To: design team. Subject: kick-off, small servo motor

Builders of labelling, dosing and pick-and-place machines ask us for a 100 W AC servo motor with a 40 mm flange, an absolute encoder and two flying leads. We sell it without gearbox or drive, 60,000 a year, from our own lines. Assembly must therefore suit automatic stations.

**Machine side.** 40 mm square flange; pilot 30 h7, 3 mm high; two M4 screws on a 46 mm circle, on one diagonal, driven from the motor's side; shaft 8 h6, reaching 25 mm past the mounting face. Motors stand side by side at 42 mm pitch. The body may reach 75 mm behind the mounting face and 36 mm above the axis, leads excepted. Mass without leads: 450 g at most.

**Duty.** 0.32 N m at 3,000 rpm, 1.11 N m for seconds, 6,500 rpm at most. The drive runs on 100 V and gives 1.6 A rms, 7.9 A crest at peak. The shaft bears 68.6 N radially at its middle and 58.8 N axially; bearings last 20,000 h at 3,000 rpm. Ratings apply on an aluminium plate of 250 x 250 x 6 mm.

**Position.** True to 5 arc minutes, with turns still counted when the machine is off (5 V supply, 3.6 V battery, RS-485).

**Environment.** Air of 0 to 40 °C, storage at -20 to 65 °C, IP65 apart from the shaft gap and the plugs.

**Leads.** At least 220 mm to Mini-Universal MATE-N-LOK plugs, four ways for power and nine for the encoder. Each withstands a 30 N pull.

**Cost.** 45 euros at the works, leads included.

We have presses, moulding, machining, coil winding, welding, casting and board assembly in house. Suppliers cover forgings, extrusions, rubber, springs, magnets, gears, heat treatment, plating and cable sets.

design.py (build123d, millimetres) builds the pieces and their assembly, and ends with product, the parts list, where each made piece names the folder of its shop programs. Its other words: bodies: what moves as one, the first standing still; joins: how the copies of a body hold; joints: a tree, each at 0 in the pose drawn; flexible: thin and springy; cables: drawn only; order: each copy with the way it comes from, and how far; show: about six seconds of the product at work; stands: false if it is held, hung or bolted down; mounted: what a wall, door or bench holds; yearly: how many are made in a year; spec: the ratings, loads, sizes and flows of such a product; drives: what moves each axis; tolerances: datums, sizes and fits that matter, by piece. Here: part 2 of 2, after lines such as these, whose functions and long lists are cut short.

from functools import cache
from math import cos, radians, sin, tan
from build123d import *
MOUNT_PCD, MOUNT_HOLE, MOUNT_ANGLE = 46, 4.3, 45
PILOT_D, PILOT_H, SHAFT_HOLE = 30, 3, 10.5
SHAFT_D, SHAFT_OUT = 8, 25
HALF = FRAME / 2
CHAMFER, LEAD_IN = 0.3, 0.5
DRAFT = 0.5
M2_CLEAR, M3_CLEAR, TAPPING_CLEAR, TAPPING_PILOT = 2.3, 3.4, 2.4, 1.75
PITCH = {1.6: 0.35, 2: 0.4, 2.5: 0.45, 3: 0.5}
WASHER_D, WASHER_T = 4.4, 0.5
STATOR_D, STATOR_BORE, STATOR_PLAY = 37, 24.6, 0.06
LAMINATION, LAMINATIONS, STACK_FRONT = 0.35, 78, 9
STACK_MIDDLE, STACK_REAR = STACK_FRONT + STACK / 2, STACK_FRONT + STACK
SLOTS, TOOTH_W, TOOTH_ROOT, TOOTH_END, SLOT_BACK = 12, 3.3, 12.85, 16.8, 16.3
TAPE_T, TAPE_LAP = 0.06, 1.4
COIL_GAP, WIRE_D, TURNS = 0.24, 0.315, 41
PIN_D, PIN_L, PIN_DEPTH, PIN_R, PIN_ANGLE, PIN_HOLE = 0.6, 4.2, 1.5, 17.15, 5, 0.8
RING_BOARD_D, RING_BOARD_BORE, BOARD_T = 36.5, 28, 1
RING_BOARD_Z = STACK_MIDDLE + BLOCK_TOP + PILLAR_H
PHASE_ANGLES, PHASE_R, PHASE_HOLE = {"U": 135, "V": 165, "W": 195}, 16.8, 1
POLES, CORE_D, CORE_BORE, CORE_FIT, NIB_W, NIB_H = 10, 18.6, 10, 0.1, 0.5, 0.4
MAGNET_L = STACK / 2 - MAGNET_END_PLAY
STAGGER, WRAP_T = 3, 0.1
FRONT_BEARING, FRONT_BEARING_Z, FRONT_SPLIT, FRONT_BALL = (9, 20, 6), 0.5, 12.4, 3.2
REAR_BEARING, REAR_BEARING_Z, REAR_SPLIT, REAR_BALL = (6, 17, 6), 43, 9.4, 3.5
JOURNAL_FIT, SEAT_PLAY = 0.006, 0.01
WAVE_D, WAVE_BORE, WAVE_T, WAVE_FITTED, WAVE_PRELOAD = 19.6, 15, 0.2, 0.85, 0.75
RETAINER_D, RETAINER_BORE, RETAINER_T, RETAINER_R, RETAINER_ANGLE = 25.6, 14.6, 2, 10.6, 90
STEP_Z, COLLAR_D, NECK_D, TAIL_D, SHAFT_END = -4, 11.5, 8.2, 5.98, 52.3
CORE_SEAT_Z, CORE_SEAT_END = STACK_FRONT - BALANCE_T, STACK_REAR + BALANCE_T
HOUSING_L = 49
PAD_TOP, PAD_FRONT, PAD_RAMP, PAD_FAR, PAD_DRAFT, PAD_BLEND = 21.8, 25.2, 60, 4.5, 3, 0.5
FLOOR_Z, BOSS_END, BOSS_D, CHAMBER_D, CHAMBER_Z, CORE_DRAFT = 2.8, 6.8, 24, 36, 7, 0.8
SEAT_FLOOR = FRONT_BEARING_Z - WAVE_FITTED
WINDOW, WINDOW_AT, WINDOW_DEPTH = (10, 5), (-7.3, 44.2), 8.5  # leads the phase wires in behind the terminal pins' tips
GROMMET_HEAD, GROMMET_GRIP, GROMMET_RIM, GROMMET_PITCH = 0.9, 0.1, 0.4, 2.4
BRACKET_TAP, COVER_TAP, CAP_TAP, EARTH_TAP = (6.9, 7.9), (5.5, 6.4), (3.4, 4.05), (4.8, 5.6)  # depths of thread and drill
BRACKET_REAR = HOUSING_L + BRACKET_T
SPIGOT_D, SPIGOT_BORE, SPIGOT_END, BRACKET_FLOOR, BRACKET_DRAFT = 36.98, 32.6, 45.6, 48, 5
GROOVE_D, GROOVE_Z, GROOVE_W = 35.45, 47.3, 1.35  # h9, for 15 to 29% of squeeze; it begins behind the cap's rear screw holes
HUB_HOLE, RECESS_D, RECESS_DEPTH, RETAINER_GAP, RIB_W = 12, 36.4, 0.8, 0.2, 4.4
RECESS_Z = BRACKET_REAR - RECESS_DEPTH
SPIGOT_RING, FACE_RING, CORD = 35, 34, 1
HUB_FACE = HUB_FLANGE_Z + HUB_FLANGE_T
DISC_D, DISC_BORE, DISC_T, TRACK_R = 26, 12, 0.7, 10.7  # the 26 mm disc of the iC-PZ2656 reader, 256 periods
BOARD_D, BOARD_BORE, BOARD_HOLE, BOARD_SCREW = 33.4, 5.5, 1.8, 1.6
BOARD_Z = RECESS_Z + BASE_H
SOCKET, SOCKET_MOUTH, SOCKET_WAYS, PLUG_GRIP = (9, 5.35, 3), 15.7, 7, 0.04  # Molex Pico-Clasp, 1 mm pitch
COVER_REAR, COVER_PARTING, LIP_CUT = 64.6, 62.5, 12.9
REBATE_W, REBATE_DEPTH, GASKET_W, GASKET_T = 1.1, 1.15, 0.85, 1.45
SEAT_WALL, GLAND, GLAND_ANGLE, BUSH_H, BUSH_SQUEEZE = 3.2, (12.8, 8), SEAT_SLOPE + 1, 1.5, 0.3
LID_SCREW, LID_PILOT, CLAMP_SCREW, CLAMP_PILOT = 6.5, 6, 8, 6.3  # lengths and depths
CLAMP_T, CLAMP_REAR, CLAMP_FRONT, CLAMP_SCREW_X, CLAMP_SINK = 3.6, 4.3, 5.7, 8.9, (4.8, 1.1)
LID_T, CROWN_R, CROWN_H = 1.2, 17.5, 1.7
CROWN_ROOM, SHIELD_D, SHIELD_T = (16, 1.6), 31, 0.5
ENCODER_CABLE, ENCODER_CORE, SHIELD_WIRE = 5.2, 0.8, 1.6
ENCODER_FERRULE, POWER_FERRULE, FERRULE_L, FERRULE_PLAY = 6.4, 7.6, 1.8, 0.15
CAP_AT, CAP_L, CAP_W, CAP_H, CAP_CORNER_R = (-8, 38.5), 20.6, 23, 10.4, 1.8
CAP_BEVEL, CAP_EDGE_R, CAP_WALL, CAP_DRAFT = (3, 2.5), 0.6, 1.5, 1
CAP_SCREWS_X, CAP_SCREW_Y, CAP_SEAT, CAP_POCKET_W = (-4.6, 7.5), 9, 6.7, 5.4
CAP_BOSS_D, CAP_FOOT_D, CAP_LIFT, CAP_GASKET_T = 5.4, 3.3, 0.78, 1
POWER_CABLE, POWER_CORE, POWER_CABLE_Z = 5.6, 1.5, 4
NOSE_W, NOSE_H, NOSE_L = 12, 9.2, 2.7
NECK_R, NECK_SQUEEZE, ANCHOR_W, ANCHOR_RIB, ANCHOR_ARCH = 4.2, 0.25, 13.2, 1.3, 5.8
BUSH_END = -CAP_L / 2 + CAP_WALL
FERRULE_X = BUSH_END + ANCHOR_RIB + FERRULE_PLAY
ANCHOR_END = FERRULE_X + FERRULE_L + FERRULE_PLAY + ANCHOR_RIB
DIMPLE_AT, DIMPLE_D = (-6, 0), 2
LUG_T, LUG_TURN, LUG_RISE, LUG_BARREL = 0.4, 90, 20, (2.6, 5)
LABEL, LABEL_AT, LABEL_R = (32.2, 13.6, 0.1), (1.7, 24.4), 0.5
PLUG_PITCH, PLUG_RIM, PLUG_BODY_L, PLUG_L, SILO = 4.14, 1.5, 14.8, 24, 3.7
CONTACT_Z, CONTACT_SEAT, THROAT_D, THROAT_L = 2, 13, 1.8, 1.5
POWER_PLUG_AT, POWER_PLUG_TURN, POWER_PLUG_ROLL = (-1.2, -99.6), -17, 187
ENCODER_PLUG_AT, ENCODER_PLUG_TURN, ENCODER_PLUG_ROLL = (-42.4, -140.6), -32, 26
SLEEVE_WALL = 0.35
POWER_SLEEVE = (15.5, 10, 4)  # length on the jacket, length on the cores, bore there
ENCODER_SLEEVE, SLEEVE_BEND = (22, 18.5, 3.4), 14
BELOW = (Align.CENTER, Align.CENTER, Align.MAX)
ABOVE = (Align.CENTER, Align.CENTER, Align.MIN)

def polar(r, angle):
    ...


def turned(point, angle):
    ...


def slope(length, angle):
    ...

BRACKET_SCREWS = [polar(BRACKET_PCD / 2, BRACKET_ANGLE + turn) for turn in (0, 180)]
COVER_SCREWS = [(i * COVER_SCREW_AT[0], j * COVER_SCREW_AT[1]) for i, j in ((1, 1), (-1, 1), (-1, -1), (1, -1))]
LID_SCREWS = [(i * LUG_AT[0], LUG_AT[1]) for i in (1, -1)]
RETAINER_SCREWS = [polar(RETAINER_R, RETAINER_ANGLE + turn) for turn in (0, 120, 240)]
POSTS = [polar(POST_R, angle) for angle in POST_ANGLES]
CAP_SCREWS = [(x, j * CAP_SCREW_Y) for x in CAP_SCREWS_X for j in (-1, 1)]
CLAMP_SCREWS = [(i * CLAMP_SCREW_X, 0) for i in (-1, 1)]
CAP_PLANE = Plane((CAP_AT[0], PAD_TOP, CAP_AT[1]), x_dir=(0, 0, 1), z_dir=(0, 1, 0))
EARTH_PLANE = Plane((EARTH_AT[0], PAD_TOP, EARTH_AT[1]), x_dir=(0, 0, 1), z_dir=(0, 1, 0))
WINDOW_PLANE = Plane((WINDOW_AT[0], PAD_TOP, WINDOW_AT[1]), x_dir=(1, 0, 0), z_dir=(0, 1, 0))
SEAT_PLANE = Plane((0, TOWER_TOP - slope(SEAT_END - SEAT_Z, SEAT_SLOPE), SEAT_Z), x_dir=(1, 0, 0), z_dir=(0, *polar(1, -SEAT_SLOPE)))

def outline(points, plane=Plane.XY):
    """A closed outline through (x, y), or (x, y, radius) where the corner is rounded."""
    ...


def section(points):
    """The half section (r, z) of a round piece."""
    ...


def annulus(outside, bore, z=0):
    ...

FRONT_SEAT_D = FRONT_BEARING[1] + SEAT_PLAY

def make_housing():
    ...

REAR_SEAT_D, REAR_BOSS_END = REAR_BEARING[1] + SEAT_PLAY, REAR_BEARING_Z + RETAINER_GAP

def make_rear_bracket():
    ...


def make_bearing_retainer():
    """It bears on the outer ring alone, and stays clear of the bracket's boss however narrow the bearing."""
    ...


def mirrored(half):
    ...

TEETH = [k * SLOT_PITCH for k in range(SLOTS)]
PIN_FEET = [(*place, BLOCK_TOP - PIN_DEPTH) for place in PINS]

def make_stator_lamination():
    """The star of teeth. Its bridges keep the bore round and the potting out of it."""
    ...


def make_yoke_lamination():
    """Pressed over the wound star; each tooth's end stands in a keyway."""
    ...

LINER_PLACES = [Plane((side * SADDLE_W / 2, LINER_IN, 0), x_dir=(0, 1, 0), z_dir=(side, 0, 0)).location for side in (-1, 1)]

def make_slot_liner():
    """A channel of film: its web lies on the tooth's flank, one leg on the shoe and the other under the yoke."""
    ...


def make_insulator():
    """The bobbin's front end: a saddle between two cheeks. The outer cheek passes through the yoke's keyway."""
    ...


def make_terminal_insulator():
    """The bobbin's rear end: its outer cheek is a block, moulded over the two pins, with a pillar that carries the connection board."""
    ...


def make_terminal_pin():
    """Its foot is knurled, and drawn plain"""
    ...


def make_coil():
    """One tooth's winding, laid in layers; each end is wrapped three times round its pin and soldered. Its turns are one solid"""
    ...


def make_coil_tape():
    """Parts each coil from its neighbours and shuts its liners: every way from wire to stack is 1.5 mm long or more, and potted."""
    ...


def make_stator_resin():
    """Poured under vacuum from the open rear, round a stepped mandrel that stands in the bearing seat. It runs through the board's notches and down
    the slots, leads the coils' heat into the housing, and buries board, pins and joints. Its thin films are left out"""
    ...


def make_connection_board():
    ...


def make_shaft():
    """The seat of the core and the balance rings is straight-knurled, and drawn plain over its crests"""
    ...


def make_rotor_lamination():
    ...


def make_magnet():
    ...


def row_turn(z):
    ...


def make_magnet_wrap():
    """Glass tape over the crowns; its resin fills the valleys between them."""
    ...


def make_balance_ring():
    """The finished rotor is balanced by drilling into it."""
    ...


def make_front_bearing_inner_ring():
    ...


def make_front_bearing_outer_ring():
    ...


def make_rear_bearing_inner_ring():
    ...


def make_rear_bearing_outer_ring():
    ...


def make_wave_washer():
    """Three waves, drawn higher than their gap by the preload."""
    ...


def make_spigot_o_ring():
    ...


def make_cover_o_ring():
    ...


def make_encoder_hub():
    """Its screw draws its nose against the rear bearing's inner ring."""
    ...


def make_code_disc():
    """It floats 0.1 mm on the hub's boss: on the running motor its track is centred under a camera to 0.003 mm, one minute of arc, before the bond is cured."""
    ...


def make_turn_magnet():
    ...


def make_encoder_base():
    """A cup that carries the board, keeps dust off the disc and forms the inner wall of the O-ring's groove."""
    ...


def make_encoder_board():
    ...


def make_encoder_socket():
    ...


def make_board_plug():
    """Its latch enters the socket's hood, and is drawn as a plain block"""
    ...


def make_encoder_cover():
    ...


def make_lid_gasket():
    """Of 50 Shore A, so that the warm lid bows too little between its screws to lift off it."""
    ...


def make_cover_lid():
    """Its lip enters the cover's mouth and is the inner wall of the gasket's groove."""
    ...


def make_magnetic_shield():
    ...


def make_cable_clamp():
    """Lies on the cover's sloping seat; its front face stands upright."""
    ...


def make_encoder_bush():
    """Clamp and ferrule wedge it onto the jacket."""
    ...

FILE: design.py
# ---------------------------------------------------------------- power cap

def cap_block(inset, base):
    """The cap's outside, or with an inset the room in it."""
    top, side = CAP_H - inset, CAP_W / 2 - inset
    with BuildPart() as block:
        with BuildSketch(Plane.XY.offset(base)):
            RectangleRounded(CAP_L - 2 * inset, CAP_W - 2 * inset, max(CAP_CORNER_R - inset, 0.9))
        extrude(amount=top - base, taper=CAP_DRAFT)
        gable = [(side + 1, base), (side + 1, top - CAP_BEVEL[1] * (1 + 1 / CAP_BEVEL[0])), (side - CAP_BEVEL[0], top, 2)]
        extrude(outline([*gable, *[(-y, *rest) for y, *rest in reversed(gable)]], Plane.YZ), CAP_L, both=True, mode=Mode.INTERSECT)
        roof = block.faces().filter_by(lambda face: face.normal_at().Z > 0.1).edges()
        walls = block.faces().filter_by(lambda face: abs(face.normal_at().Z) < 0.1).edges()
        fillet([edge for edge in roof if edge in walls], CAP_EDGE_R)
    return block.part


def screw_pockets(grow, z):
    """Open to the side at the front screws, and to the corner at the rear ones."""
    r, far = CAP_POCKET_W / 2 + grow, CAP_W
    with BuildSketch(Plane.XY.offset(z)) as pockets:
        for x, y in CAP_SCREWS:
            long = far if x > 0 else 0
            with Locations((x + long / 2, y + far / 2 * (1 if y > 0 else -1))):
                RectangleRounded(2 * r + long, 2 * r + far, 1 + grow if long else r - 0.4)
    return pockets.sketch


def arch(r, x, z=0):
    """The bush's section at x: round over the cable, flat below."""
    with BuildSketch(Plane.YZ.offset(x)) as sketch:
        with BuildLine():
            top = ThreePointArc((r, POWER_CABLE_Z), (0, POWER_CABLE_Z + r), (-r, POWER_CABLE_Z))
            Polyline(top @ 1, (-r - 0.15, z), (r + 0.15, z), top @ 0)
        make_face()
    return sketch.sketch


def drafted(start, end, width, draft):
    """A stretch of the cap between two x, narrower at the top for a positive draft."""
    with BuildPart() as stretch:
        with BuildSketch():
            with Locations(((start + end) / 2, 0)):
                Rectangle(end - start, width)
        extrude(amount=CAP_H, taper=draft)
    return stretch.part


def neck_room():
    """The arch in the front wall, which squeezes the bush onto the jacket."""
    with BuildPart() as room:
        extrude(arch(NECK_R - NECK_SQUEEZE, BUSH_END), 2 * CAP_WALL, dir=(-1, 0, 0))
        add(drafted(-CAP_L, BUSH_END + slope(CAP_H, CAP_DRAFT), CAP_W, CAP_DRAFT), mode=Mode.INTERSECT)
    return room.part


def ferrule_pocket():
    """The hexagon's two upper flanks, cored up to the roof between them; it is open toward the pad, which bears its lower flat."""
    flat = (POWER_FERRULE + FERRULE_PLAY) / 2
    corner = flat / cos(radians(30))
    with BuildPart() as pocket:
        extrude(outline(mirrored([(corner + slope(POWER_CABLE_Z, CAP_DRAFT), 0), (corner, POWER_CABLE_Z), (corner / 2, POWER_CABLE_Z + flat),
                                  (corner / 2, CAP_H - CAP_WALL)]), Plane.YZ), CAP_L, both=True)
        add(drafted(FERRULE_X - FERRULE_PLAY, FERRULE_X + FERRULE_L + FERRULE_PLAY, CAP_W, DRAFT), mode=Mode.INTERSECT)
    return pocket.part


def cap_room():
    """Behind the front wall, two ribs ride on the jacket and shut the ferrule in between them."""
    with BuildPart() as room:
        add(cap_block(CAP_WALL, CAP_LIFT))
        extrude(screw_pockets(0.9, CAP_SEAT - 1.2), CAP_H, taper=-CAP_DRAFT, mode=Mode.SUBTRACT)
        with Locations([(x, y, CAP_LIFT) for x, y in CAP_SCREWS]):
            Cone(CAP_BOSS_D / 2, CAP_BOSS_D / 2 + slope(CAP_SEAT, CAP_DRAFT), CAP_SEAT, align=ABOVE, mode=Mode.SUBTRACT)
        add(drafted(-CAP_L / 2, ANCHOR_END, ANCHOR_W, -CAP_DRAFT), mode=Mode.SUBTRACT)
        extrude(arch(ANCHOR_ARCH / 2, 0), -BUSH_END + LEAD_IN, dir=(-1, 0, 0))
        add(ferrule_pocket())
    return room.part


def make_power_cap():
    with BuildPart() as cap:
        add(cap_block(0, CAP_LIFT))
        add(cap_room(), mode=Mode.SUBTRACT)
        extrude(screw_pockets(0, CAP_SEAT), CAP_H, taper=-2 * CAP_DRAFT, mode=Mode.SUBTRACT)
        add(neck_room(), mode=Mode.SUBTRACT)
        # Feet pass through the gasket and limit its squeeze
        with Locations(CAP_SCREWS):
            Cylinder(CAP_FOOT_D / 2, CAP_LIFT, align=ABOVE)
            Cone(M2_CLEAR / 2, M2_CLEAR / 2 + slope(CAP_SEAT, DRAFT), CAP_SEAT, align=ABOVE, mode=Mode.SUBTRACT)
        with Locations((*DIMPLE_AT, CAP_H)):
            Cone(DIMPLE_D / 2 - 0.3, DIMPLE_D / 2, 0.25, align=BELOW, mode=Mode.SUBTRACT)
    return cap.part


def make_cap_gasket():
    """Gasket and cable bush in one piece; the cap's front wall squeezes its neck onto the jacket."""
    wall = -CAP_L / 2
    with BuildPart() as gasket:
        with BuildSketch():
            RectangleRounded(CAP_L, CAP_W, CAP_CORNER_R)
            RectangleRounded(CAP_L - 2 * CAP_WALL, CAP_W - 2 * CAP_WALL, 0.9, mode=Mode.SUBTRACT)
            with Locations(CAP_SCREWS):
                Circle(CAP_W / 2 - CAP_SCREW_Y - 0.01)
                Circle(CAP_FOOT_D / 2 + 0.02, mode=Mode.SUBTRACT)
        extrude(amount=CAP_GASKET_T)
        with BuildPart() as nose:
            extrude(outline([(-NOSE_W / 2, 0), (NOSE_W / 2, 0), (NOSE_W / 2 - 0.2, NOSE_H, 4.6), (0.2 - NOSE_W / 2, NOSE_H, 4.6)], Plane.YZ.offset(wall)), NOSE_L, dir=(-1, 0, 0))
            fillet(nose.edges().group_by(Axis.X)[0].filter_by(lambda e: e.center().Z > 0.1), 0.6)
        extrude(arch(NECK_R, wall), BUSH_END - wall)
        with Locations(Plane.YZ.offset(wall)):
            with Locations((0, POWER_CABLE_Z)):
                Hole(POWER_CABLE / 2)
    return gasket.part


def make_wire_grommet():
    """Plugs the housing's window. It grips the three phase cores, and dams the potting."""
    with BuildPart() as grommet:
        for by, amount in ((GROMMET_GRIP, -WINDOW_DEPTH), (GROMMET_RIM, GROMMET_HEAD)):
            with BuildSketch():
                SlotOverall(*[size + 2 * by for size in WINDOW])
            extrude(amount=amount)
        with GridLocations(GROMMET_PITCH, 1, len(PHASE_ANGLES), 1):
            Hole(POWER_CORE / 2)
        with Locations(WINDOW_PLANE.location.inverse()):
            Cylinder(STATOR_D / 2 + 0.05, HOUSING_L, align=ABOVE, mode=Mode.SUBTRACT)
    return grommet.part


def make_earth_lug():
    with BuildPart() as lug:
        with BuildSketch():
            Circle(WASHER_D / 2)
            Rectangle(LUG_BARREL[0] + 0.6, 1.6, align=(Align.MIN, Align.CENTER))
            Circle(M2_CLEAR / 2, mode=Mode.SUBTRACT)
        extrude(amount=LUG_T)
        with BuildSketch(LUG_AXIS):
            add(annulus(POWER_CORE + 0.6, POWER_CORE))
        extrude(amount=LUG_BARREL[1] - LUG_BARREL[0])
    return lug.part


LUG_AXIS = Plane((LUG_BARREL[0], 0, 1.05), x_dir=(0, 1, 0), z_dir=(cos(radians(LUG_RISE)), 0, sin(radians(LUG_RISE))))


def make_label():
    with BuildPart() as label:
        with BuildSketch():
            RectangleRounded(*LABEL[:2], LABEL_R)
        extrude(amount=LABEL[2])
    return label.part


# ---------------------------------------------------------------- plugs and sleeves

def plug_width(ways):
    return ways * PLUG_PITCH + PLUG_RIM


def plug(ways):
    """A square plug: z from its wire face to its silos, the latch toward +y."""
    half = plug_width(ways) / 2
    latch = [(half - 0.5, 12.4), (half + 2, 12.4), (half + 2.2, 5.8), (half + 3.9, 5.8, 0.4), (half + 3.9, 7), (half + 3.4, 7.6), (half + 3.5, 19, 1.5), (half + 2, 20.8, 1),
             (half + 0.3, 19.8, 0.4), (half + 0.3, 18.2), (half + 1.9, 18.2), (half + 1.9, 14.2), (half - 0.5, 14.2)]
    with BuildPart() as housing:
        with BuildSketch():
            RectangleRounded(2 * half, 2 * half, 0.5)
        extrude(amount=PLUG_BODY_L)
        with BuildSketch():
            RectangleRounded(2 * half, 2 * half + 2, 0.3)
        extrude(amount=0.9)
        with BuildSketch(Plane.XY.offset(PLUG_BODY_L)):
            with GridLocations(PLUG_PITCH, PLUG_PITCH, ways, ways):
                RectangleRounded(SILO, SILO, 0.8)
        extrude(amount=PLUG_L - PLUG_BODY_L)
        extrude(outline(latch, Plane.YZ), 2, both=True)
        if ways > 2:
            with Locations([(x, half, 5.8) for x in (-3.2, 3.2)]):
                Box(0.8, 2.2, PLUG_BODY_L - 6.4, align=(Align.CENTER, Align.MIN, Align.MIN))
        with BuildPart(mode=Mode.PRIVATE) as cavity:
            revolve(section([(0, 0), (1.6, 0), (1.6, CONTACT_SEAT), (THROAT_D / 2, CONTACT_SEAT), (THROAT_D / 2, CONTACT_SEAT + THROAT_L), (1.4, CONTACT_SEAT + THROAT_L), (1.4, PLUG_L), (0, PLUG_L)]), Axis.Z)
        with GridLocations(PLUG_PITCH, PLUG_PITCH, ways, ways):
            add(cavity.part, mode=Mode.SUBTRACT)
    return housing.part


def make_power_plug():
    return plug(2)


def make_encoder_plug():
    return plug(3)


def make_contact():
    """Crimp barrel, stop collar, barb and pin."""
    barb = CONTACT_SEAT + THROAT_L
    with BuildPart() as contact:
        revolve(section([(0, CONTACT_Z + 2), (0.8, CONTACT_Z + 2), (0.8, CONTACT_Z), (1.05, CONTACT_Z), (1.05, 7), (0.8, 7.5), (0.8, CONTACT_SEAT - 1), (1.3, CONTACT_SEAT - 1), (1.3, CONTACT_SEAT),
                         (THROAT_D / 2, CONTACT_SEAT), (THROAT_D / 2, barb), (1.2, barb), (0.5, barb + 1.5), (0.5, PLUG_L - 2.5), (0, PLUG_L - 2)]), Axis.Z)
    return contact.part


def ferrule(cable, across_flats):
    with BuildPart() as crimped:
        with BuildSketch():
            RegularPolygon(across_flats / 2, 6, major_radius=False)
        extrude(amount=FERRULE_L)
        fillet(crimped.edges().filter_by(Axis.Z), CHAMFER)
        Hole(cable / 2)
    return crimped.part


def make_power_ferrule():
    return ferrule(POWER_CABLE, POWER_FERRULE)


def make_encoder_ferrule():
    return ferrule(ENCODER_CABLE, ENCODER_FERRULE)


def sleeve_section(cable, on_jacket, on_cores, bore):
    inside = [(cable / 2, 0), (cable / 2, on_jacket), (bore / 2, on_jacket + 1), (bore / 2, on_jacket + on_cores)]
    return section([*inside, (bore / 2 + SLEEVE_WALL, on_jacket + on_cores), (bore / 2 + SLEEVE_WALL, on_jacket + 1.2, 0.8), (cable / 2 + SLEEVE_WALL, on_jacket + 0.2, 0.8), (cable / 2 + SLEEVE_WALL, 0)])


def make_power_sleeve():
    with BuildPart() as sleeve:
        revolve(sleeve_section(POWER_CABLE, *POWER_SLEEVE), Axis.Z)
    return sleeve.part


SLEEVE_STRAIGHT = 3
SLEEVE_ARC_Z = ENCODER_SLEEVE[0] + SLEEVE_STRAIGHT
SLEEVE_ARC_R = (ENCODER_SLEEVE[1] - SLEEVE_STRAIGHT) / radians(SLEEVE_BEND)


def make_encoder_sleeve():
    bore = ENCODER_SLEEVE[2]
    with BuildPart() as sleeve:
        revolve(sleeve_section(ENCODER_CABLE, ENCODER_SLEEVE[0], SLEEVE_STRAIGHT, bore), Axis.Z)
        revolve(annulus(bore + 2 * SLEEVE_WALL, bore, SLEEVE_ARC_Z), Axis((SLEEVE_ARC_R, 0, SLEEVE_ARC_Z), (0, 1, 0)), SLEEVE_BEND)
    return sleeve.part


# ---------------------------------------------------------------- screws

def pan_screw(d, length, head, point=None, washer=None):
    """Cross-recessed pan head; a captive washer of the given diameter lies between its head and z = 0."""
    r, (head_d, head_h), seat = d / 2, head, WASHER_T if washer else 0
    tip = [(0, seat - length), (0.2, seat - length), (r, seat + point - length)] if point else [(0, seat - length), (0.75 * r, seat - length), (r, seat + 0.25 * r - length)]
    with BuildPart() as screw:
        with BuildSketch(Plane.XZ):
            with BuildLine():
                rim = Polyline((0.3 * head_d, seat + head_h), (0, seat + head_h), *tip, (r, seat), (head_d / 2, seat), (head_d / 2, seat + 0.42 * head_h))
                RadiusArc(rim @ 0, rim @ 1, 0.75 * head_h)
            make_face()
        revolve(axis=Axis.Z)
        if washer:
            Cylinder(washer / 2, WASHER_T, align=ABOVE)
        arm = 0.27 * head_d
        for plane in (Plane.XZ, Plane.YZ):
            extrude(outline([(-arm, seat + head_h), (-0.3, seat + 0.4), (0.3, seat + 0.4), (arm, seat + head_h)], plane), 0.22, both=True, mode=Mode.SUBTRACT)
    return screw.part


def cap_screw(d, length, head_d, key):
    with BuildPart() as screw:
        revolve(section([(0, -length), (0.38 * d, -length), (d / 2, 0.12 * d - length), (d / 2, 0), (head_d / 2, 0), (head_d / 2, 0.9 * d), (head_d / 2 - 0.08 * d, d), (0, d)]), Axis.Z)
        with BuildSketch(Plane.XY.offset(d)):
            RegularPolygon(key / 2, 6, major_radius=False)
        extrude(amount=-0.55 * d, mode=Mode.SUBTRACT)
    return screw.part


def make_bracket_screw():
    return cap_screw(3, 8, 5.5, 2.5)


def make_retainer_screw():
    return cap_screw(2, 10, 3.8, 1.5)


def make_hub_screw():
    return cap_screw(2.5, 6, 4.5, 2)


def make_washer_screw(length):
    """Its head is that of JIS B 1111."""
    return pan_screw(2, length, head=(3.5, 1.3), washer=WASHER_D)


def make_board_screw():
    return pan_screw(BOARD_SCREW, 12, head=(3, 1.1), washer=3.5)


def make_tapping_screw(length):
    return pan_screw(2.2, length, head=(4.2, 1.8), point=1.75)


# ---------------------------------------------------------------- places

MOTOR = Location(Plane((0, 0, HALF), x_dir=(0, 1, 0), z_dir=(1, 0, 0)))
CAP, SEAT = MOTOR * CAP_PLANE.location, MOTOR * SEAT_PLANE.location
EARTH = MOTOR * EARTH_PLANE.location * Rot(0, 0, LUG_TURN)
LID_FACE = COVER_REAR + LID_T


def on_axis(z, turn=0):
    return MOTOR * Pos(0, 0, z) * Rot(0, 0, turn)


def lying(ways, at, turn, roll):
    height = turned((plug_width(ways) / 2 + 0.9, plug_width(ways) / 2 - 0.1), roll % 180)[1]
    return Pos(*at, height) * Rot(0, 0, turn) * Rot(roll, 0, 0) * Plane((0, 0, 0), x_dir=(0, 0, 1), z_dir=(1, 0, 0)).location


def aimed(start, toward):
    way = Vector(toward) - Vector(start)
    return Plane(start, x_dir=Vector(0, 0, 1).cross(way), z_dir=way).location


def pin(ways, number):
    """Pin 1 lies beside the latch; the numbers run along the rows."""
    row, column = divmod(number - 1, ways)
    return Pos((column - (ways - 1) / 2) * PLUG_PITCH, ((ways - 1) / 2 - row) * PLUG_PITCH)


LAYERS = [STACK_FRONT + k * LAMINATION for k in range(LAMINATIONS)]
BOBBINS = [on_axis(STACK_MIDDLE, turn) for turn in TEETH]
MAGNET_PLACES = [on_axis(z, row_turn(z) + (k + 0.5) * 360 / POLES) for z in (STACK_FRONT, STACK_REAR - MAGNET_L) for k in range(POLES)]
BOARD_SOCKET = MOTOR * Pos(0, SOCKET_MOUTH, BOARD_Z + BOARD_T)
POWER_PLUG = lying(2, POWER_PLUG_AT, POWER_PLUG_TURN, POWER_PLUG_ROLL)
ENCODER_PLUG = lying(3, ENCODER_PLUG_AT, ENCODER_PLUG_TURN, ENCODER_PLUG_ROLL)
POWER_SLEEVE_AT = aimed((-51.9, -80.3, 3.2), (-29, -91.6, 3.7))
ENCODER_SLEEVE_AT = aimed((-58, -90.4, 10.6), (-55.1, -112.3, 9.4))
POWER_PINS = {1: "red", 2: "white", 3: "black", 4: "#9acd32"}
ENCODER_PINS = {1: "red", 2: "#e87a8c", 3: "black", 4: "#8fb4d9", 5: "#8a5a78", 7: "white", 8: "black"}

if __name__ == "__main__":
    stator_lamination, rotor_lamination, magnet = make_stator_lamination(), make_rotor_lamination(), make_magnet()
    yoke_lamination, terminal_insulator, coil_tape, terminal_pin = make_yoke_lamination(), make_terminal_insulator(), make_coil_tape(), make_terminal_pin()
    balance_ring, contact, screw_10, board_screw = make_balance_ring(), make_contact(), make_washer_screw(10), make_board_screw()
    bracket_screw, retainer_screw, cover_screw = make_bracket_screw(), make_retainer_screw(), make_washer_screw(22)

    lid_screw, clamp_screw = make_tapping_screw(LID_SCREW), make_tapping_screw(CLAMP_SCREW)
    assembly = Compound(children=[
        MOTOR * make_housing(),  # Housing-1
        *[on_axis(z) * stator_lamination for z in LAYERS],  # Stator lamination
        *[on_axis(z) * yoke_lamination for z in LAYERS],  # Yoke lamination
        *[tooth * Rot(0, 180, 0) * make_insulator() for tooth in BOBBINS],  # Insulator
        *[tooth * terminal_insulator for tooth in BOBBINS],  # Terminal insulator
        *[tooth * side * make_slot_liner() for tooth in BOBBINS for side in LINER_PLACES],  # Slot liner
        *[tooth * Pos(foot) * terminal_pin for tooth in BOBBINS for foot in PIN_FEET],  # Terminal pin
        *[tooth * make_coil() for tooth in BOBBINS],  # Coil
        *[tooth * coil_tape for tooth in BOBBINS],  # Coil tape
        MOTOR * make_stator_resin(),  # Stator resin-1
        on_axis(RING_BOARD_Z) * make_connection_board(),  # Connection board-1
        on_axis(SEAT_FLOOR - WAVE_PRELOAD / 2) * make_wave_washer(),  # Wave washer-1
        MOTOR * make_shaft(),  # Shaft-1
        *[on_axis(z) * balance_ring for z in (CORE_SEAT_Z, STACK_REAR)],  # Balance ring
        *[on_axis(z, row_turn(z)) * rotor_lamination for z in LAYERS],  # Rotor lamination
        *[pole * magnet for pole in MAGNET_PLACES],  # Magnet
        on_axis(STACK_FRONT) * make_magnet_wrap(),  # Magnet wrap-1
        on_axis(FRONT_BEARING_Z) * make_front_bearing_inner_ring(),  # Front bearing inner ring-1
        on_axis(FRONT_BEARING_Z) * make_front_bearing_outer_ring(),  # Front bearing outer ring-1
        on_axis(REAR_BEARING_Z) * make_rear_bearing_inner_ring(),  # Rear bearing inner ring-1
        on_axis(REAR_BEARING_Z) * make_rear_bearing_outer_ring(),  # Rear bearing outer ring-1
        on_axis(REAR_BEARING_Z - RETAINER_T) * make_bearing_retainer(),  # Bearing retainer-1
        MOTOR * make_rear_bracket(),  # Rear bracket-1
        on_axis(GROOVE_Z + GROOVE_W / 2) * make_spigot_o_ring(),  # Spigot O-ring-1
        *[on_axis(RECESS_Z) * Pos(place) * retainer_screw for place in RETAINER_SCREWS],  # Retainer screw, thread lock
        *[on_axis(BRACKET_REAR) * Pos(place) * bracket_screw for place in BRACKET_SCREWS],  # Bracket screw, thread lock
        on_axis(RECESS_Z) * make_encoder_base(),  # Encoder base-1
        MOTOR * make_encoder_hub(),  # Encoder hub-1
        on_axis(HUB_FACE) * make_code_disc(),  # Code disc-1
        on_axis(HUB_FACE) * make_turn_magnet(),  # Turn magnet-1
        on_axis(HUB_FACE) * make_hub_screw(),  # Hub screw, thread lock-1
        on_axis(BOARD_Z) * make_encoder_board(),  # Encoder board-1
        BOARD_SOCKET * make_encoder_socket(),  # Encoder socket-1
        BOARD_SOCKET * make_board_plug(),  # Board plug-1
        *[on_axis(BOARD_Z + BOARD_T) * Pos(place) * board_screw for place in POSTS],  # Board screw
        on_axis(RECESS_Z + RECESS_DEPTH / 2) * make_cover_o_ring(),  # Cover O-ring-1
        MOTOR * make_encoder_cover(),  # Encoder cover-1
        on_axis(COVER_REAR - REBATE_DEPTH) * make_lid_gasket(),  # Lid gasket-1
        on_axis(COVER_REAR) * make_cover_lid(),  # Cover lid-1
        on_axis(COVER_REAR + CROWN_ROOM[1] - SHIELD_T) * make_magnetic_shield(),  # Magnetic shield-1
        *[on_axis(LID_FACE) * Pos(place) * cover_screw for place in COVER_SCREWS],  # Cover screw
        *[on_axis(LID_FACE) * Pos(place) * lid_screw for place in LID_SCREWS],  # Lid screw
        SEAT * make_encoder_bush(),  # Encoder cable bush-1
        SEAT * make_encoder_ferrule(),  # Encoder lead ferrule-1
        SEAT * make_cable_clamp(),  # Encoder cable clamp-1
        *[SEAT * Pos(*place, CLAMP_T - CLAMP_SINK[1]) * clamp_screw for place in CLAMP_SCREWS],  # Clamp screw
        MOTOR * WINDOW_PLANE.location * make_wire_grommet(),  # Wire grommet-1
        EARTH * make_earth_lug(),  # Earth lug-1
        EARTH * Pos(0, 0, LUG_T) * make_washer_screw(5),  # Earth screw-1
        CAP * make_cap_gasket(),  # Cap gasket with cable bush-1
        CAP * Plane.YZ.offset(FERRULE_X).location * Pos(0, POWER_CABLE_Z) * make_power_ferrule(),  # Power lead ferrule-1
        CAP * make_power_cap(),  # Power cap-1
        *[CAP * Pos(*place, CAP_SEAT) * screw_10 for place in CAP_SCREWS],  # Cap screw
        MOTOR * Plane((-HALF, *LABEL_AT), x_dir=(0, 0, 1), z_dir=(-1, 0, 0)).location * make_label(),  # Label-1
        POWER_SLEEVE_AT * make_power_sleeve(),  # Power lead sleeve-1
        POWER_PLUG * make_power_plug(),  # Power plug-1
        *[POWER_PLUG * pin(2, number) * contact for number in POWER_PINS],  # Power contact
        ENCODER_SLEEVE_AT * make_encoder_sleeve(),  # Encoder lead sleeve-1
        ENCODER_PLUG * make_encoder_plug(),  # Encoder plug-1
        *[ENCODER_PLUG * pin(3, number) * contact for number in ENCODER_PINS],  # Encoder contact
    ])


# ---------------------------------------------------------------- leads

def spot(place, x=0, y=0, z=0):
    return (place * Pos(x, y, z)).position


def heading(place, way=1):
    return (spot(place, z=1) - spot(place)) * way


def wire(d, colour, points, ways):
    """A cable through the points; ways gives its heading at some of them, elsewhere it follows its neighbours."""
    points = [Vector(point) for point in points]
    chords = [b - a for a, b in zip(points, points[1:])]
    flow = [chords[0], *(a / a.length ** 2 + b / b.length ** 2 for a, b in zip(chords, chords[1:])), chords[-1]]
    for k, way in ways.items():
        flow[k] = Vector(way)
    listed = lambda v: [round(c, 3) for c in v]
    return {"d": d, "finish": f"{colour} plastic", "through": [["frame", listed(p), listed(w.normalized())] for p, w in zip(points, flow)]}


JACKET = "#221e1f"
FORWARD, REARWARD, DOWN = (-1, 0, 0), (1, 0, 0), (0, 0, -1)
POWER_JACKET_END, ENCODER_JACKET_END = ANCHOR_END + 0.3, -SEAT_WALL + 0.6
POWER_ROUTE = [(8.8, -5.4, 45.6), (-4.1, -0.7, 45), (-16.8, 4.5, 44), (-28.6, 7.2, 42.5), (-41.3, 7.2, 40), (-60.6, 0.2, 33.5), (-75.7, -19.4, 22.5), (-77.6, -42.5, 11.5), (-69.3, -62.2, 5)]
ENCODER_ROUTE = [(48.3, 0, 56.9), (38.6, 0.2, 60.5), (20.6, 1.7, 62.5), (2.6, 2.6, 62), (-16.7, -0.7, 58.3), (-35, -8.8, 51.3), (-51.2, -21, 41), (-60.4, -41.3, 28), (-61, -64.4, 16.8)]
POWER_FAN = {1: [(-17.6, -93.6, 2.6), (-7.6, -96, 3.9)], 2: [(-17, -98.2, 1), (-8.6, -98.6, 1.4)], 3: [(-19.6, -93.9, 4.9), (-10.4, -96.7, 5.9)], 4: [(-14.4, -97.9, 6)]}
POWER_BUNDLE = {1: (0.8, -0.8), 2: (-0.8, -0.8), 3: (0.8, 0.8), 4: (-0.8, 0.8)}
ENCODER_BUNDLE = {1: (-0.6, -1.05), 2: (0.3, -1.2), 3: (0.1, 0), 4: (1.05, 0.7), 5: (0.3, 1.25), 7: (-1.15, 0.4), 8: (-0.55, 1.15)}
POWER_MOUTH = POWER_SLEEVE_AT * Pos(0, 0, sum(POWER_SLEEVE[:2]))
ENCODER_MOUTH = ENCODER_SLEEVE_AT * Pos(SLEEVE_ARC_R, 0, SLEEVE_ARC_Z) * Rot(0, SLEEVE_BEND, 0) * Pos(-SLEEVE_ARC_R, 0, 0)
POWER_LAY, CORE_LANE_R = {1: (-0.8, -0.8), 2: (-0.8, 0.8), 3: (0.8, 0.8), 4: (0.8, -0.8)}, {"U": PIN_R, "V": 15.4, "W": 14.6}
SERVICE_LOOP = [(-3.4, 20, 61.6, 0), (-4.6, 14, 62.6, 0), (-7.5, 4, 62.6, 0), (0, -3.5, 62.6, 90), (7.5, 4, 62.6, 180), (4.4, 14, 62.9, 180), (3.8, 20.2, 63, 180)]


def leaving(number):
    """Where a power core leaves its jacket in the cap."""
    return spot(CAP, POWER_JACKET_END, POWER_LAY[number][0], POWER_CABLE_Z + POWER_LAY[number][1])


def jackets():
    power = [spot(CAP, POWER_JACKET_END, 0, POWER_CABLE_Z), spot(CAP, -CAP_L / 2 - NOSE_L, 0, POWER_CABLE_Z), *POWER_ROUTE, spot(POWER_SLEEVE_AT), spot(POWER_SLEEVE_AT, z=POWER_SLEEVE[0])]
    encoder = [spot(SEAT, z=ENCODER_JACKET_END), spot(SEAT, z=CLAMP_T - 1), *ENCODER_ROUTE, spot(ENCODER_SLEEVE_AT), spot(ENCODER_SLEEVE_AT, z=ENCODER_SLEEVE[0])]
    return [wire(POWER_CABLE, JACKET, power, {0: FORWARD, 1: FORWARD, -2: heading(POWER_SLEEVE_AT)}),
            wire(ENCODER_CABLE, JACKET, encoder, {1: heading(SEAT), -2: heading(ENCODER_SLEEVE_AT)})]


def plug_cores():
    """From the jackets' ends, through the sleeves, to the contacts."""
    for number, colour in POWER_PINS.items():
        contact, (x, y) = POWER_PLUG * pin(2, number), POWER_BUNDLE[number]
        points = [spot(POWER_MOUTH, x, y, -POWER_SLEEVE[1]), spot(POWER_MOUTH, x, y), *POWER_FAN[number], spot(contact), spot(contact, z=CONTACT_Z + 1.5)]
        yield wire(POWER_CORE, colour, points, {1: heading(POWER_MOUTH), -2: heading(contact)})
    for number, colour in ENCODER_PINS.items():
        contact, (x, y) = ENCODER_PLUG * pin(3, number), ENCODER_BUNDLE[number]
        points = [spot(ENCODER_SLEEVE_AT, x, y, ENCODER_SLEEVE[0]), spot(ENCODER_MOUTH, x, y), spot(contact), spot(contact, z=CONTACT_Z + 1.5)]
        yield wire(SHIELD_WIRE if number == 3 else ENCODER_CORE, colour, points, {0: heading(ENCODER_SLEEVE_AT), 1: heading(ENCODER_MOUTH), 2: heading(contact) * 2 + (points[2] - points[1]).normalized()})


def phase_cores():
    """In a slack arch to the grommet, and over the connection board to their pads, clear of all pins; W rides over V."""
    low, high = RING_BOARD_Z + BOARD_T + POWER_CORE / 2, SPIGOT_END - POWER_CORE / 2 - 0.2
    lanes = {"U": [(128, high - 0.5)], "V": [(128, low + 0.4), (152, low + 0.1)], "W": [(122, high), (150, high), (175, high - 0.3)]}
    for number, (phase, angle) in enumerate(PHASE_ANGLES.items(), 1):
        x, z = WINDOW_AT[0] + (number - 2) * GROMMET_PITCH, WINDOW_AT[1]
        mouth, foot = spot(MOTOR, x, PAD_TOP + GROMMET_HEAD, z), spot(MOTOR, x, ((STATOR_D / 2) ** 2 - x ** 2) ** 0.5, z)
        arch_top = mouth + Vector(-4.5, 0, 4.6)
        around = [spot(MOTOR, *polar(CORE_LANE_R[phase], at), height) for at, height in lanes[phase]]
        yield wire(POWER_CORE, POWER_PINS[number], [leaving(number), arch_top, mouth, foot, *around, spot(MOTOR, *polar(PHASE_R, angle), low)], {0: (1, 0, 0.1), 1: REARWARD, 2: DOWN, 3: DOWN})


def earth_core():
    barrel = EARTH * LUG_AXIS.location
    points = [leaving(4), spot(CAP, -1, 3.2, 2.9), spot(barrel, z=LUG_BARREL[1] - LUG_BARREL[0]), spot(barrel, z=0.3)]
    return wire(POWER_CORE, POWER_PINS[4], points, {0: (1, 0.8, -0.1), 1: REARWARD, 2: heading(barrel, -1)})


def encoder_cores():
    """A service loop of 70 mm lies under the lid, so that the plug can be held outside the cover."""
    for k, colour in enumerate(ENCODER_PINS.values()):
        way, (across, deep) = (SOCKET_WAYS - 1) / 2 - k, polar(ENCODER_CORE, 60 * k) if k else (0, 0)
        loop = [spot(MOTOR, x + across * cos(radians(facing)), y + across * sin(radians(facing)), z + deep) for x, y, z, facing in SERVICE_LOOP]
        points = [spot(SEAT, across, -deep, ENCODER_JACKET_END), *loop, spot(BOARD_SOCKET, 1.4 + 0.6 * way, 7, 3), spot(BOARD_SOCKET, way, 3, SOCKET[2] / 2), spot(BOARD_SOCKET, way, 1.2, SOCKET[2] / 2)]
        yield wire(ENCODER_CORE, colour, points, {0: heading(SEAT, -1), -3: (-1, -0.3, 0), -2: DOWN, -1: DOWN})


# ---------------------------------------------------------------- product

def copies(name, count, first=1):
    return [f"{name}-{k}" for k in range(first, first + count)]


def made(name, material, finish, **more):
    return {name: {"folder": name.lower().replace(" ", "_"), "material": material, "finish": finish, **more}}


def thread(d, start, end, male=False):
    return {"male": male, "d": d, "pitch": PITCH[d], "from": list(start), "to": list(end)}


def washer_screw(length, washer="washer and locking patch", d=2):
    return {"bought": f"pan head screw M{d}x{length}, cross recess, with captive {washer}", "material": "steel", "finish": "#4f4c49 steel",
            "threads": [thread(d, (0, 0, 0), (0, 0, WASHER_T - length), male=True)]}


def put(names, way=REARWARD, travel=20):
    return {"put": [names] if isinstance(names, str) else names, "from": list(way), "travel": travel}


def in_place(name, how):
    return {"put": [name], "in_place": how}


def stacked(name, laminations):
    return {"group": name, "steps": [put(lamination, travel=5) for lamination in laminations]}


def wound(k, tooth):
    """A bobbin is built and wound on a mandrel of its tooth's size, from which it slides straight onto the tooth."""
    left, right = (put(liner, heading(tooth * side), 5) for liner, side in zip(LINERS[2 * k:], LINER_PLACES))
    return {"group": f"coil {k + 1}", "steps": [put(TERMINALS[2 * k:2 * k + 2]), put(BLOCKS[k], FORWARD, 3), left, put(INSULATORS[k], FORWARD, 5), right,
                                                in_place(COILS[k], "wound"), in_place(TAPES[k], "wound")]}


def sunk(place, spots, d, depth):
    return [thread(d, spot(place, x, y), spot(place, x, y, -depth)) for x, y in spots]


UP, OFF_SEAT = (0, 0, 1), tuple(heading(SEAT))
STATOR_STACK, YOKE_STACK, ROTOR_STACK = (copies(f"{name} lamination", LAMINATIONS) for name in ("Stator", "Yoke", "Rotor"))
INSULATORS, BLOCKS, COILS, TAPES = (copies(name, SLOTS) for name in ("Insulator", "Terminal insulator", "Coil", "Coil tape"))
LINERS, TERMINALS, MAGNETS = copies("Slot liner", 2 * SLOTS), copies("Terminal pin", 2 * SLOTS), copies("Magnet", 2 * POLES)
POWER_CONTACTS, ENCODER_CONTACTS = copies("Power contact", len(POWER_PINS)), copies("Encoder contact", len(ENCODER_PINS))
BLACK, RUBBER, NYLON = "#171515 plastic", "black rubber", "#efe9da plastic"
FRONT_UNIT = {"bought": "deep groove ball bearing 699ZZ C3, 9x20x6, dynamic rating 1.45 kN or more", "material": "bearing steel 100Cr6", "finish": "steel"}
REAR_UNIT = {**FRONT_UNIT, "bought": "deep groove ball bearing 606ZZ C3, 6x17x6"}
POWER_UNIT = "Mini-Universal MATE-N-LOK plug 172167-1, 4 ways, with crimp pins, 600 V 9 A"
ENCODER_UNIT = "Mini-Universal MATE-N-LOK plug 172169-1, 9 ways, with crimp pins"
HOUSING_THREADS = [*sunk(Pos(0, 0, HOUSING_L), BRACKET_SCREWS, 3, BRACKET_TAP[0]), *sunk(Pos(0, 0, HOUSING_L), COVER_SCREWS, 2, COVER_TAP[0]),
                   *sunk(CAP_PLANE.location, CAP_SCREWS, 2, CAP_TAP[0]), *sunk(EARTH_PLANE.location, [(0, 0)], 2, EARTH_TAP[0])]

product = {
    "name": "AC servo motor, 100 W, 40 mm flange, with absolute encoder",
    "yearly": 60000,
    "pieces": {
        **made("Housing", "aluminium A380", "#d6d4d8 aluminium", threads=HOUSING_THREADS),
        **made("Rear bracket", "aluminium A380", "#c2bbb6 aluminium"),
        **made("Bearing retainer", "steel DC01", "zinc steel"),
        **made("Stator lamination", "electrical steel M270-35A", "steel"),
        **made("Yoke lamination", "electrical steel M270-35A", "steel"),
        **made("Insulator", "PBT-GF30 V0", "#e4dcc6 plastic"),
        **made("Terminal insulator", "PBT-GF30 V0", "#e4dcc6 plastic"),
        **made("Slot liner", "PET", "#f1efe6 plastic"),
        "Coil": {"bought": f"enamelled copper winding wire {WIRE_D} mm, class 155, {TURNS} turns", "material": "copper", "finish": "copper", "grams": 2.2},
        "Terminal pin": {"bought": f"knurled bobbin pin {PIN_D}x{PIN_L}, tinned brass", "material": "brass", "finish": "tin", "grams": 0.01},
        "Coil tape": {"bought": f"self-adhesive polyester insulating tape {TAPE_T} mm, class 155, 5 kV", "material": "PET", "finish": "#e3c53c plastic", "grams": 0.04},
        "Stator resin": {"bought": "filled epoxy potting resin, class F", "material": "epoxy resin", "finish": "#20242c plastic", "grams": 9.1},
        **made("Connection board", "FR4", "green"),
        **made("Shaft", "steel C45", "#a39c94 steel"),
        **made("Rotor lamination", "electrical steel M270-35A", "steel"),
        **made("Balance ring", "brass C260", "brass"),
        "Magnet": {"bought": "sintered NdFeB arc magnet N48SH, nickel plated", "material": "NdFeB", "finish": "nickel", "grams": 1.5},
        "Magnet wrap": {"bought": f"glass banding tape {WRAP_T} mm, resin impregnated", "material": "glass fibre", "finish": "#cdbf8e plastic", "grams": 0.8},
        "Front bearing inner ring": {**FRONT_UNIT, "grams": 2.5},
        "Front bearing outer ring": {**FRONT_UNIT, "grams": 5.5},
        "Rear bearing inner ring": {**REAR_UNIT, "grams": 2},
        "Rear bearing outer ring": {**REAR_UNIT, "grams": 4},
        "Wave washer": {"bought": "wave washer for a 20 mm bearing, 3 waves, 20 N", "material": "spring steel", "finish": "blackened steel", "flexible": True, "grams": 0.2},
        "Spigot O-ring": {"bought": f"ORING {SPIGOT_RING}x{CORD}"},
        "Cover O-ring": {"bought": f"ORING {FACE_RING}x{CORD}"},
        **made("Encoder hub", "aluminium 6061-T6", "aluminium"),
        "Code disc": {"bought": f"reflective glass encoder code disc {DISC_D}x{DISC_BORE}x{DISC_T} for iC-PZ2656, absolute and sine tracks", "material": "glass", "finish": "chrome", "grams": 0.7},
        "Turn magnet": {"bought": "ring magnet 10x6x1.5, 16 poles", "material": "NdFeB", "finish": "nickel", "grams": 0.5},
        **made("Encoder base", "PPS-GF40", "#5b4a36 plastic"),
        **made("Encoder board", "FR4", "green"),
        "Encoder socket": {"bought": "Molex Pico-Clasp 202396-0707 socket, 7 ways, rated 105 C", "material": "PA6", "finish": NYLON, "grams": 0.2},
        "Board plug": {"bought": "Molex Pico-Clasp 501330-0700 plug with crimp contacts, rated 105 C", "material": "PBT", "finish": "white plastic", "grams": 0.1},
        **made("Encoder cover", "PBT-GF30 V0", BLACK),
        **made("Cover lid", "PBT-GF30 V0", BLACK),
        **made("Magnetic shield", "galvanised steel DX51D", "zinc steel"),
        **made("Lid gasket", "rubber NBR", RUBBER),
        **made("Encoder cable clamp", "PBT-GF30 V0", "#2b282c plastic"),
        **made("Encoder cable bush", "rubber NBR", RUBBER),
        **made("Power cap", "PBT-GF30 V0", "#37333a plastic"),
        **made("Cap gasket with cable bush", "rubber NBR", RUBBER),
        **made("Wire grommet", "rubber NBR", RUBBER),
        "Earth lug": {"bought": "crimp ring terminal M2, 0.5 mm2, tinned brass", "material": "brass", "finish": "tin", "grams": 0.1},
        **made("Label", "PET", "#eceae8 plastic"),
        "Power lead ferrule": {"bought": "hexagon crimp ferrule for a 5.6 mm jacket", "material": "brass", "finish": "tin", "grams": 0.4},
        "Encoder lead ferrule": {"bought": "hexagon crimp ferrule for a 5.2 mm jacket", "material": "brass", "finish": "tin", "grams": 0.2},
        "Power lead sleeve": {"bought": "heat-shrink tube 8/4, black", "material": "polyolefin", "finish": "#2a2627 plastic", "grams": 0.2},
        "Encoder lead sleeve": {"bought": "heat-shrink tube 6.4/3.2, black", "material": "polyolefin", "finish": "#363236 plastic", "grams": 0.3},
        "Power plug": {"bought": POWER_UNIT, "material": "PA6", "finish": NYLON, "grams": 1.5},
        "Power contact": {"bought": POWER_UNIT, "material": "brass", "finish": "tin", "grams": 0.2},
        "Encoder plug": {"bought": ENCODER_UNIT, "material": "PA6", "finish": NYLON, "grams": 3},
        "Encoder contact": {"bought": ENCODER_UNIT, "material": "brass", "finish": "tin", "grams": 0.2},
        # Tightened to 0.8 N m (M3), 0.25 N m (M2.5), 0.12 N m (M2 on metal), 0.07 N m (M2 on plastics) and 0.04 N m (M1.6)
        "Bracket screw, thread lock": {"bought": "ISO4762 M3x8", "finish": "blackened steel"},
        "Hub screw, thread lock": {"bought": "ISO4762 M2.5x6"},
        "Retainer screw, thread lock": {"bought": "ISO4762 M2x10"},
        "Cover screw": washer_screw(22),
        "Lid screw": {"bought": f"TAPPING 2.2x{LID_SCREW}", "finish": "#4f4c49 steel"},
        "Clamp screw": {"bought": f"TAPPING 2.2x{CLAMP_SCREW}", "finish": "#4f4c49 steel"},
        # The cap's two far holes open into the bore, ahead of the O-ring: the gasket seals round their mouths, the coat along their threads
        "Cap screw": washer_screw(10, "washer and a thread coat that locks and seals"),
        "Board screw": washer_screw(12, d=BOARD_SCREW),
        "Earth screw": washer_screw(5, "toothed lock washer"),
    },
    "bodies": {
        "frame": ["Housing-1"],
        "rotor": ["Shaft-1", *ROTOR_STACK, *MAGNETS, *copies("Balance ring", 2), "Magnet wrap-1", "Front bearing inner ring-1", "Rear bearing inner ring-1",
                  "Encoder hub-1", "Code disc-1", "Turn magnet-1", "Hub screw, thread lock-1"],
    },
    "joins": [
        # The laminations are bonded by their own baking varnish
        *[[a, b, "glue"] for stack in (STATOR_STACK, YOKE_STACK, ROTOR_STACK) for a, b in zip(stack, stack[1:])],
        *[[star, yoke, "press"] for star, yoke in zip(STATOR_STACK, YOKE_STACK)],
        # The wall under the scoops is too thin for a shrink fit: the stator slides in on epoxy, and the potting's mandrel centres it.
        # The peak torque shears that bond with 0.02 MPa; the first four laminations lie in the bore's undercut
        *[[lamination, "Housing-1", "glue"] for lamination in YOKE_STACK[4:]],
        *[[ring, "Shaft-1", "press"] for ring in (*ROTOR_STACK, *copies("Balance ring", 2), "Front bearing inner ring-1", "Rear bearing inner ring-1")],
        *[[liner, ends[k // 2], "glue"] for k, liner in enumerate(LINERS) for ends in (INSULATORS, BLOCKS)],
        *[[coil, end, "tie"] for ends in (INSULATORS, BLOCKS) for coil, end in zip(COILS, ends)],
        *[[tape, coil, "glue"] for tape, coil in zip(TAPES, COILS)],
        *[[other, terminal, how] for k, terminal in enumerate(TERMINALS) for other, how in ((BLOCKS[k // 2], "overmould"), (COILS[k // 2], "solder"), ("Connection board-1", "solder"))],
        *[["Stator resin-1", wetted, "glue"] for wetted in ("Housing-1", "Connection board-1", *INSULATORS, *BLOCKS, *TAPES)],
        *[[magnet, f"Balance ring-{k // POLES + 1}", "glue"] for k, magnet in enumerate(MAGNETS)],
        *[["Magnet wrap-1", magnet, "glue"] for magnet in MAGNETS],
        ["Code disc-1", "Encoder hub-1", "glue"], ["Turn magnet-1", "Encoder hub-1", "glue"],
        # The board plug holds by its own friction and its latch, and comes out by hand; the grommet is rubber, pushed in
        ["Encoder socket-1", "Encoder board-1", "solder"], ["Board plug-1", "Encoder socket-1", "press"],
        ["Magnetic shield-1", "Cover lid-1", "glue"], ["Label-1", "Housing-1", "glue"], ["Wire grommet-1", "Housing-1", "press"],
    ],
    "joints": [{"name": "output", "type": "hinge", "on": "frame", "moves": "rotor", "at": [0, 0, HALF], "axis": [1, 0, 0]}],
    "drives": [{"joint": "output", "by": ["Stator lamination-39", "Magnet wrap-1"], "rated": 0.32, "peak": 1.11, "speed": 6500 * 6, "brake": False}],
    # Rails, all from the drive in its cabinet, which also holds the fuse, the overload trip and the stop circuit:
    #   U, V, W   inverter, 100 V class, 1.6 A rms, 7.9 A crest: power plug 1 to 3, red, white and black 0.5 mm2, connection board, coils in star
    #   earth     power plug 4, green-yellow 0.5 mm2, earth lug on the housing
    #   +5 V      0.1 A: encoder plug 7 and 8, white and black, board plug 6 and 7
    #   battery   3.6 V, 20 uA for the turn counter: encoder plug 1 and 2, red and pink, board plug 1 and 2
    #   position  RS-485 to the drive's encoder input: encoder plug 4 and 5, blue and violet, board plug 4 and 5; shield on 3
    # Each core runs unbroken from its plug to its terminal, and is drawn only where it is out of its jacket
    "cables": [*jackets(), *plug_cores(), *phase_cores(), earth_core(), *encoder_cores()],
    "order": [
        *[wound(k, tooth) for k, tooth in enumerate(BOBBINS)],
        stacked("star", STATOR_STACK), stacked("yoke", YOKE_STACK), stacked("front core", ROTOR_STACK[:LAMINATIONS // 2]), stacked("rear core", ROTOR_STACK[LAMINATIONS // 2:]),
        # The star stands on a mandrel while the yoke is pressed over it
        {"group": "stator", "steps": [
            put("@star"), *[put(f"@coil {k + 1}", spot(tooth, y=1) - spot(tooth), 6) for k, tooth in enumerate(BOBBINS)], put("@yoke", FORWARD, 35), put("Connection board-1", travel=5)]},
        {"group": "bracket", "steps": [put("Rear bracket-1"), put("Spigot O-ring-1", FORWARD, 6)]},
        # Cores and rings are pressed home before the magnets are laid between the nibs, so that no press force passes through a magnet
        {"group": "rotor", "steps": [
            put("Shaft-1"), put("Balance ring-1", travel=50), put("@front core", travel=45), put("@rear core", travel=30), put("Balance ring-2"),
            *[put(magnet, spot(pole, x=1) - spot(pole), 5) for magnet, pole in zip(MAGNETS, MAGNET_PLACES)], in_place("Magnet wrap-1", "wound"),
            put(["Front bearing inner ring-1", "Front bearing outer ring-1"], FORWARD, 35), put("Bearing retainer-1"),
            put(["Rear bearing inner ring-1", "Rear bearing outer ring-1"]), put("@bracket"), put(copies("Retainer screw, thread lock", 3))]},
        {"group": "lid", "steps": [put("Cover lid-1"), put("Magnetic shield-1", FORWARD, 5)]},
        {"group": "board", "steps": [put("Encoder board-1"), put("Encoder socket-1", travel=5)]},
        put("Housing-1"), put("@stator", travel=45),
        # The power lead comes with bush, ferrule and lug on it, and its phases are soldered while the bore is still open
        put("Wire grommet-1", UP), put("Earth lug-1", UP), put("Earth screw-1", UP), put("Cap gasket with cable bush-1", UP), put("Power lead ferrule-1", UP),
        put("Power cap-1", UP), put(copies("Cap screw", 4), UP), in_place("Stator resin-1", "poured"),
        put("Wave washer-1", travel=55), put("@rotor", travel=80), put(copies("Bracket screw, thread lock", 2)),
        put("Encoder base-1"), put("Encoder hub-1"), put("Hub screw, thread lock-1"), put(["Code disc-1", "Turn magnet-1"]), put("@board"), put(copies("Board screw", 3)),
        # The encoder lead comes finished and tested, with clamp, ferrule, bush and board plug on it; the plug goes through the gland first
        put("Cover O-ring-1"), put("Encoder cover-1"), put("Encoder cable bush-1", OFF_SEAT, 6), put("Encoder lead ferrule-1", OFF_SEAT, 6), put("Encoder cable clamp-1", OFF_SEAT, 6),
        put(copies("Clamp screw", 2), OFF_SEAT, 10), {"put": ["Board plug-1"], "path": [[0, 0, 3.5], [10, 0, 0]]},
        put("Lid gasket-1"), put("@lid"), put(copies("Cover screw", 4), travel=25), put(copies("Lid screw", 2)), put("Label-1", (0, -1, 0), 5),
        put("Power lead sleeve-1", heading(POWER_MOUTH)), put(["Power plug-1", *POWER_CONTACTS], heading(POWER_PLUG)),
        put("Encoder lead sleeve-1", heading(ENCODER_MOUTH)), put(["Encoder plug-1", *ENCODER_CONTACTS], heading(ENCODER_PLUG)),
    ],
    "show": [{"move": {"output": 90}, "seconds": 0.7}, {"move": {"output": 180}, "seconds": 0.7}, {"move": {"output": 270}, "seconds": 0.7},
             {"move": {"output": 1440}, "seconds": 2.4, "steady": True}, {"move": {"output": 0}, "seconds": 1.5}],

    "tolerances": {
        "Housing": {"general": "ISO 2768-mK", "datums": [[HALF - 2, 0, 0], [PILOT_D / 2, 0, -1]], "features": [
            {"at": [PILOT_D / 2, 0, -1], "size": "h7"}, {"at": [FRONT_SEAT_D / 2, 0, FLOOR_Z], "size": "JS6", "position": 0.04, "ra": 0.8},
            {"at": [STATOR_D / 2, 0, STACK_REAR], "size": "H7", "position": 0.04}]},
        "Rear bracket": {"general": "ISO 2768-mK", "datums": [[HALF - 0.8, 0, HOUSING_L], [SPIGOT_D / 2, 0, GROOVE_Z - 0.4]], "features": [
            {"at": [SPIGOT_D / 2, 0, GROOVE_Z - 0.4], "size": "h7"}, {"at": [REAR_SEAT_D / 2, 0, GROOVE_Z], "size": "JS6", "position": 0.02, "ra": 0.8},
            {"at": [GROOVE_D / 2, 0, GROOVE_Z + GROOVE_W / 2], "size": "h9", "ra": 1.6}]},
        "Encoder hub": {"general": "ISO 2768-fH", "features": [{"at": [REAR_BEARING[0] / 2, 0, SHAFT_END - 1], "size": "H7"}]},
        "Shaft": {"general": "ISO 2768-fH", "features": [
            {"at": [SHAFT_D / 2, 0, -SHAFT_OUT / 2], "size": "h6", "ra": 0.8}, {"at": [(FRONT_BEARING[0] + JOURNAL_FIT) / 2, 0, FLOOR_Z], "size": "h5", "ra": 0.4},
            {"at": [(REAR_BEARING[0] + JOURNAL_FIT) / 2, 0, GROOVE_Z], "size": "h5", "ra": 0.4}]},
    },
    "stands": False,
    "mounted": ["Housing-1"],
    "spec": {
        # IP65 holds for the body, not for the open gap round the shaft or the plugs; it is stored at -20 to 65 C, and runs in air of 0 to 40 C
        # It is rated on the usual aluminium plate of 250 x 250 x 6 (1.3 K/W): 0.32 N m at 3000 rpm lose 27 W in the copper and 4 W in iron and bearings,
        # which bring frame and encoder to 81 C and the winding to 114 C; on 200 x 200 x 6 to 92 and 126 C
        "grams": 400, "watts": 100, "volts": 100, "ip": 65, "rpm": 6500, "celsius": [-20, 65],
        "mates": [["Housing-1", f"PCD {MOUNT_PCD}"]],
        "loads": [{"on": "Shaft-1", "newtons": 68.6, "way": [0, 0, -1], "at": [-SHAFT_OUT / 2, 0, HALF]},
                  {"on": "Shaft-1", "newtons": 58.8, "way": [1, 0, 0], "at": [-SHAFT_OUT, 0, HALF]}, {"joint": "output", "newton_metres": 1.11}],
    },
}
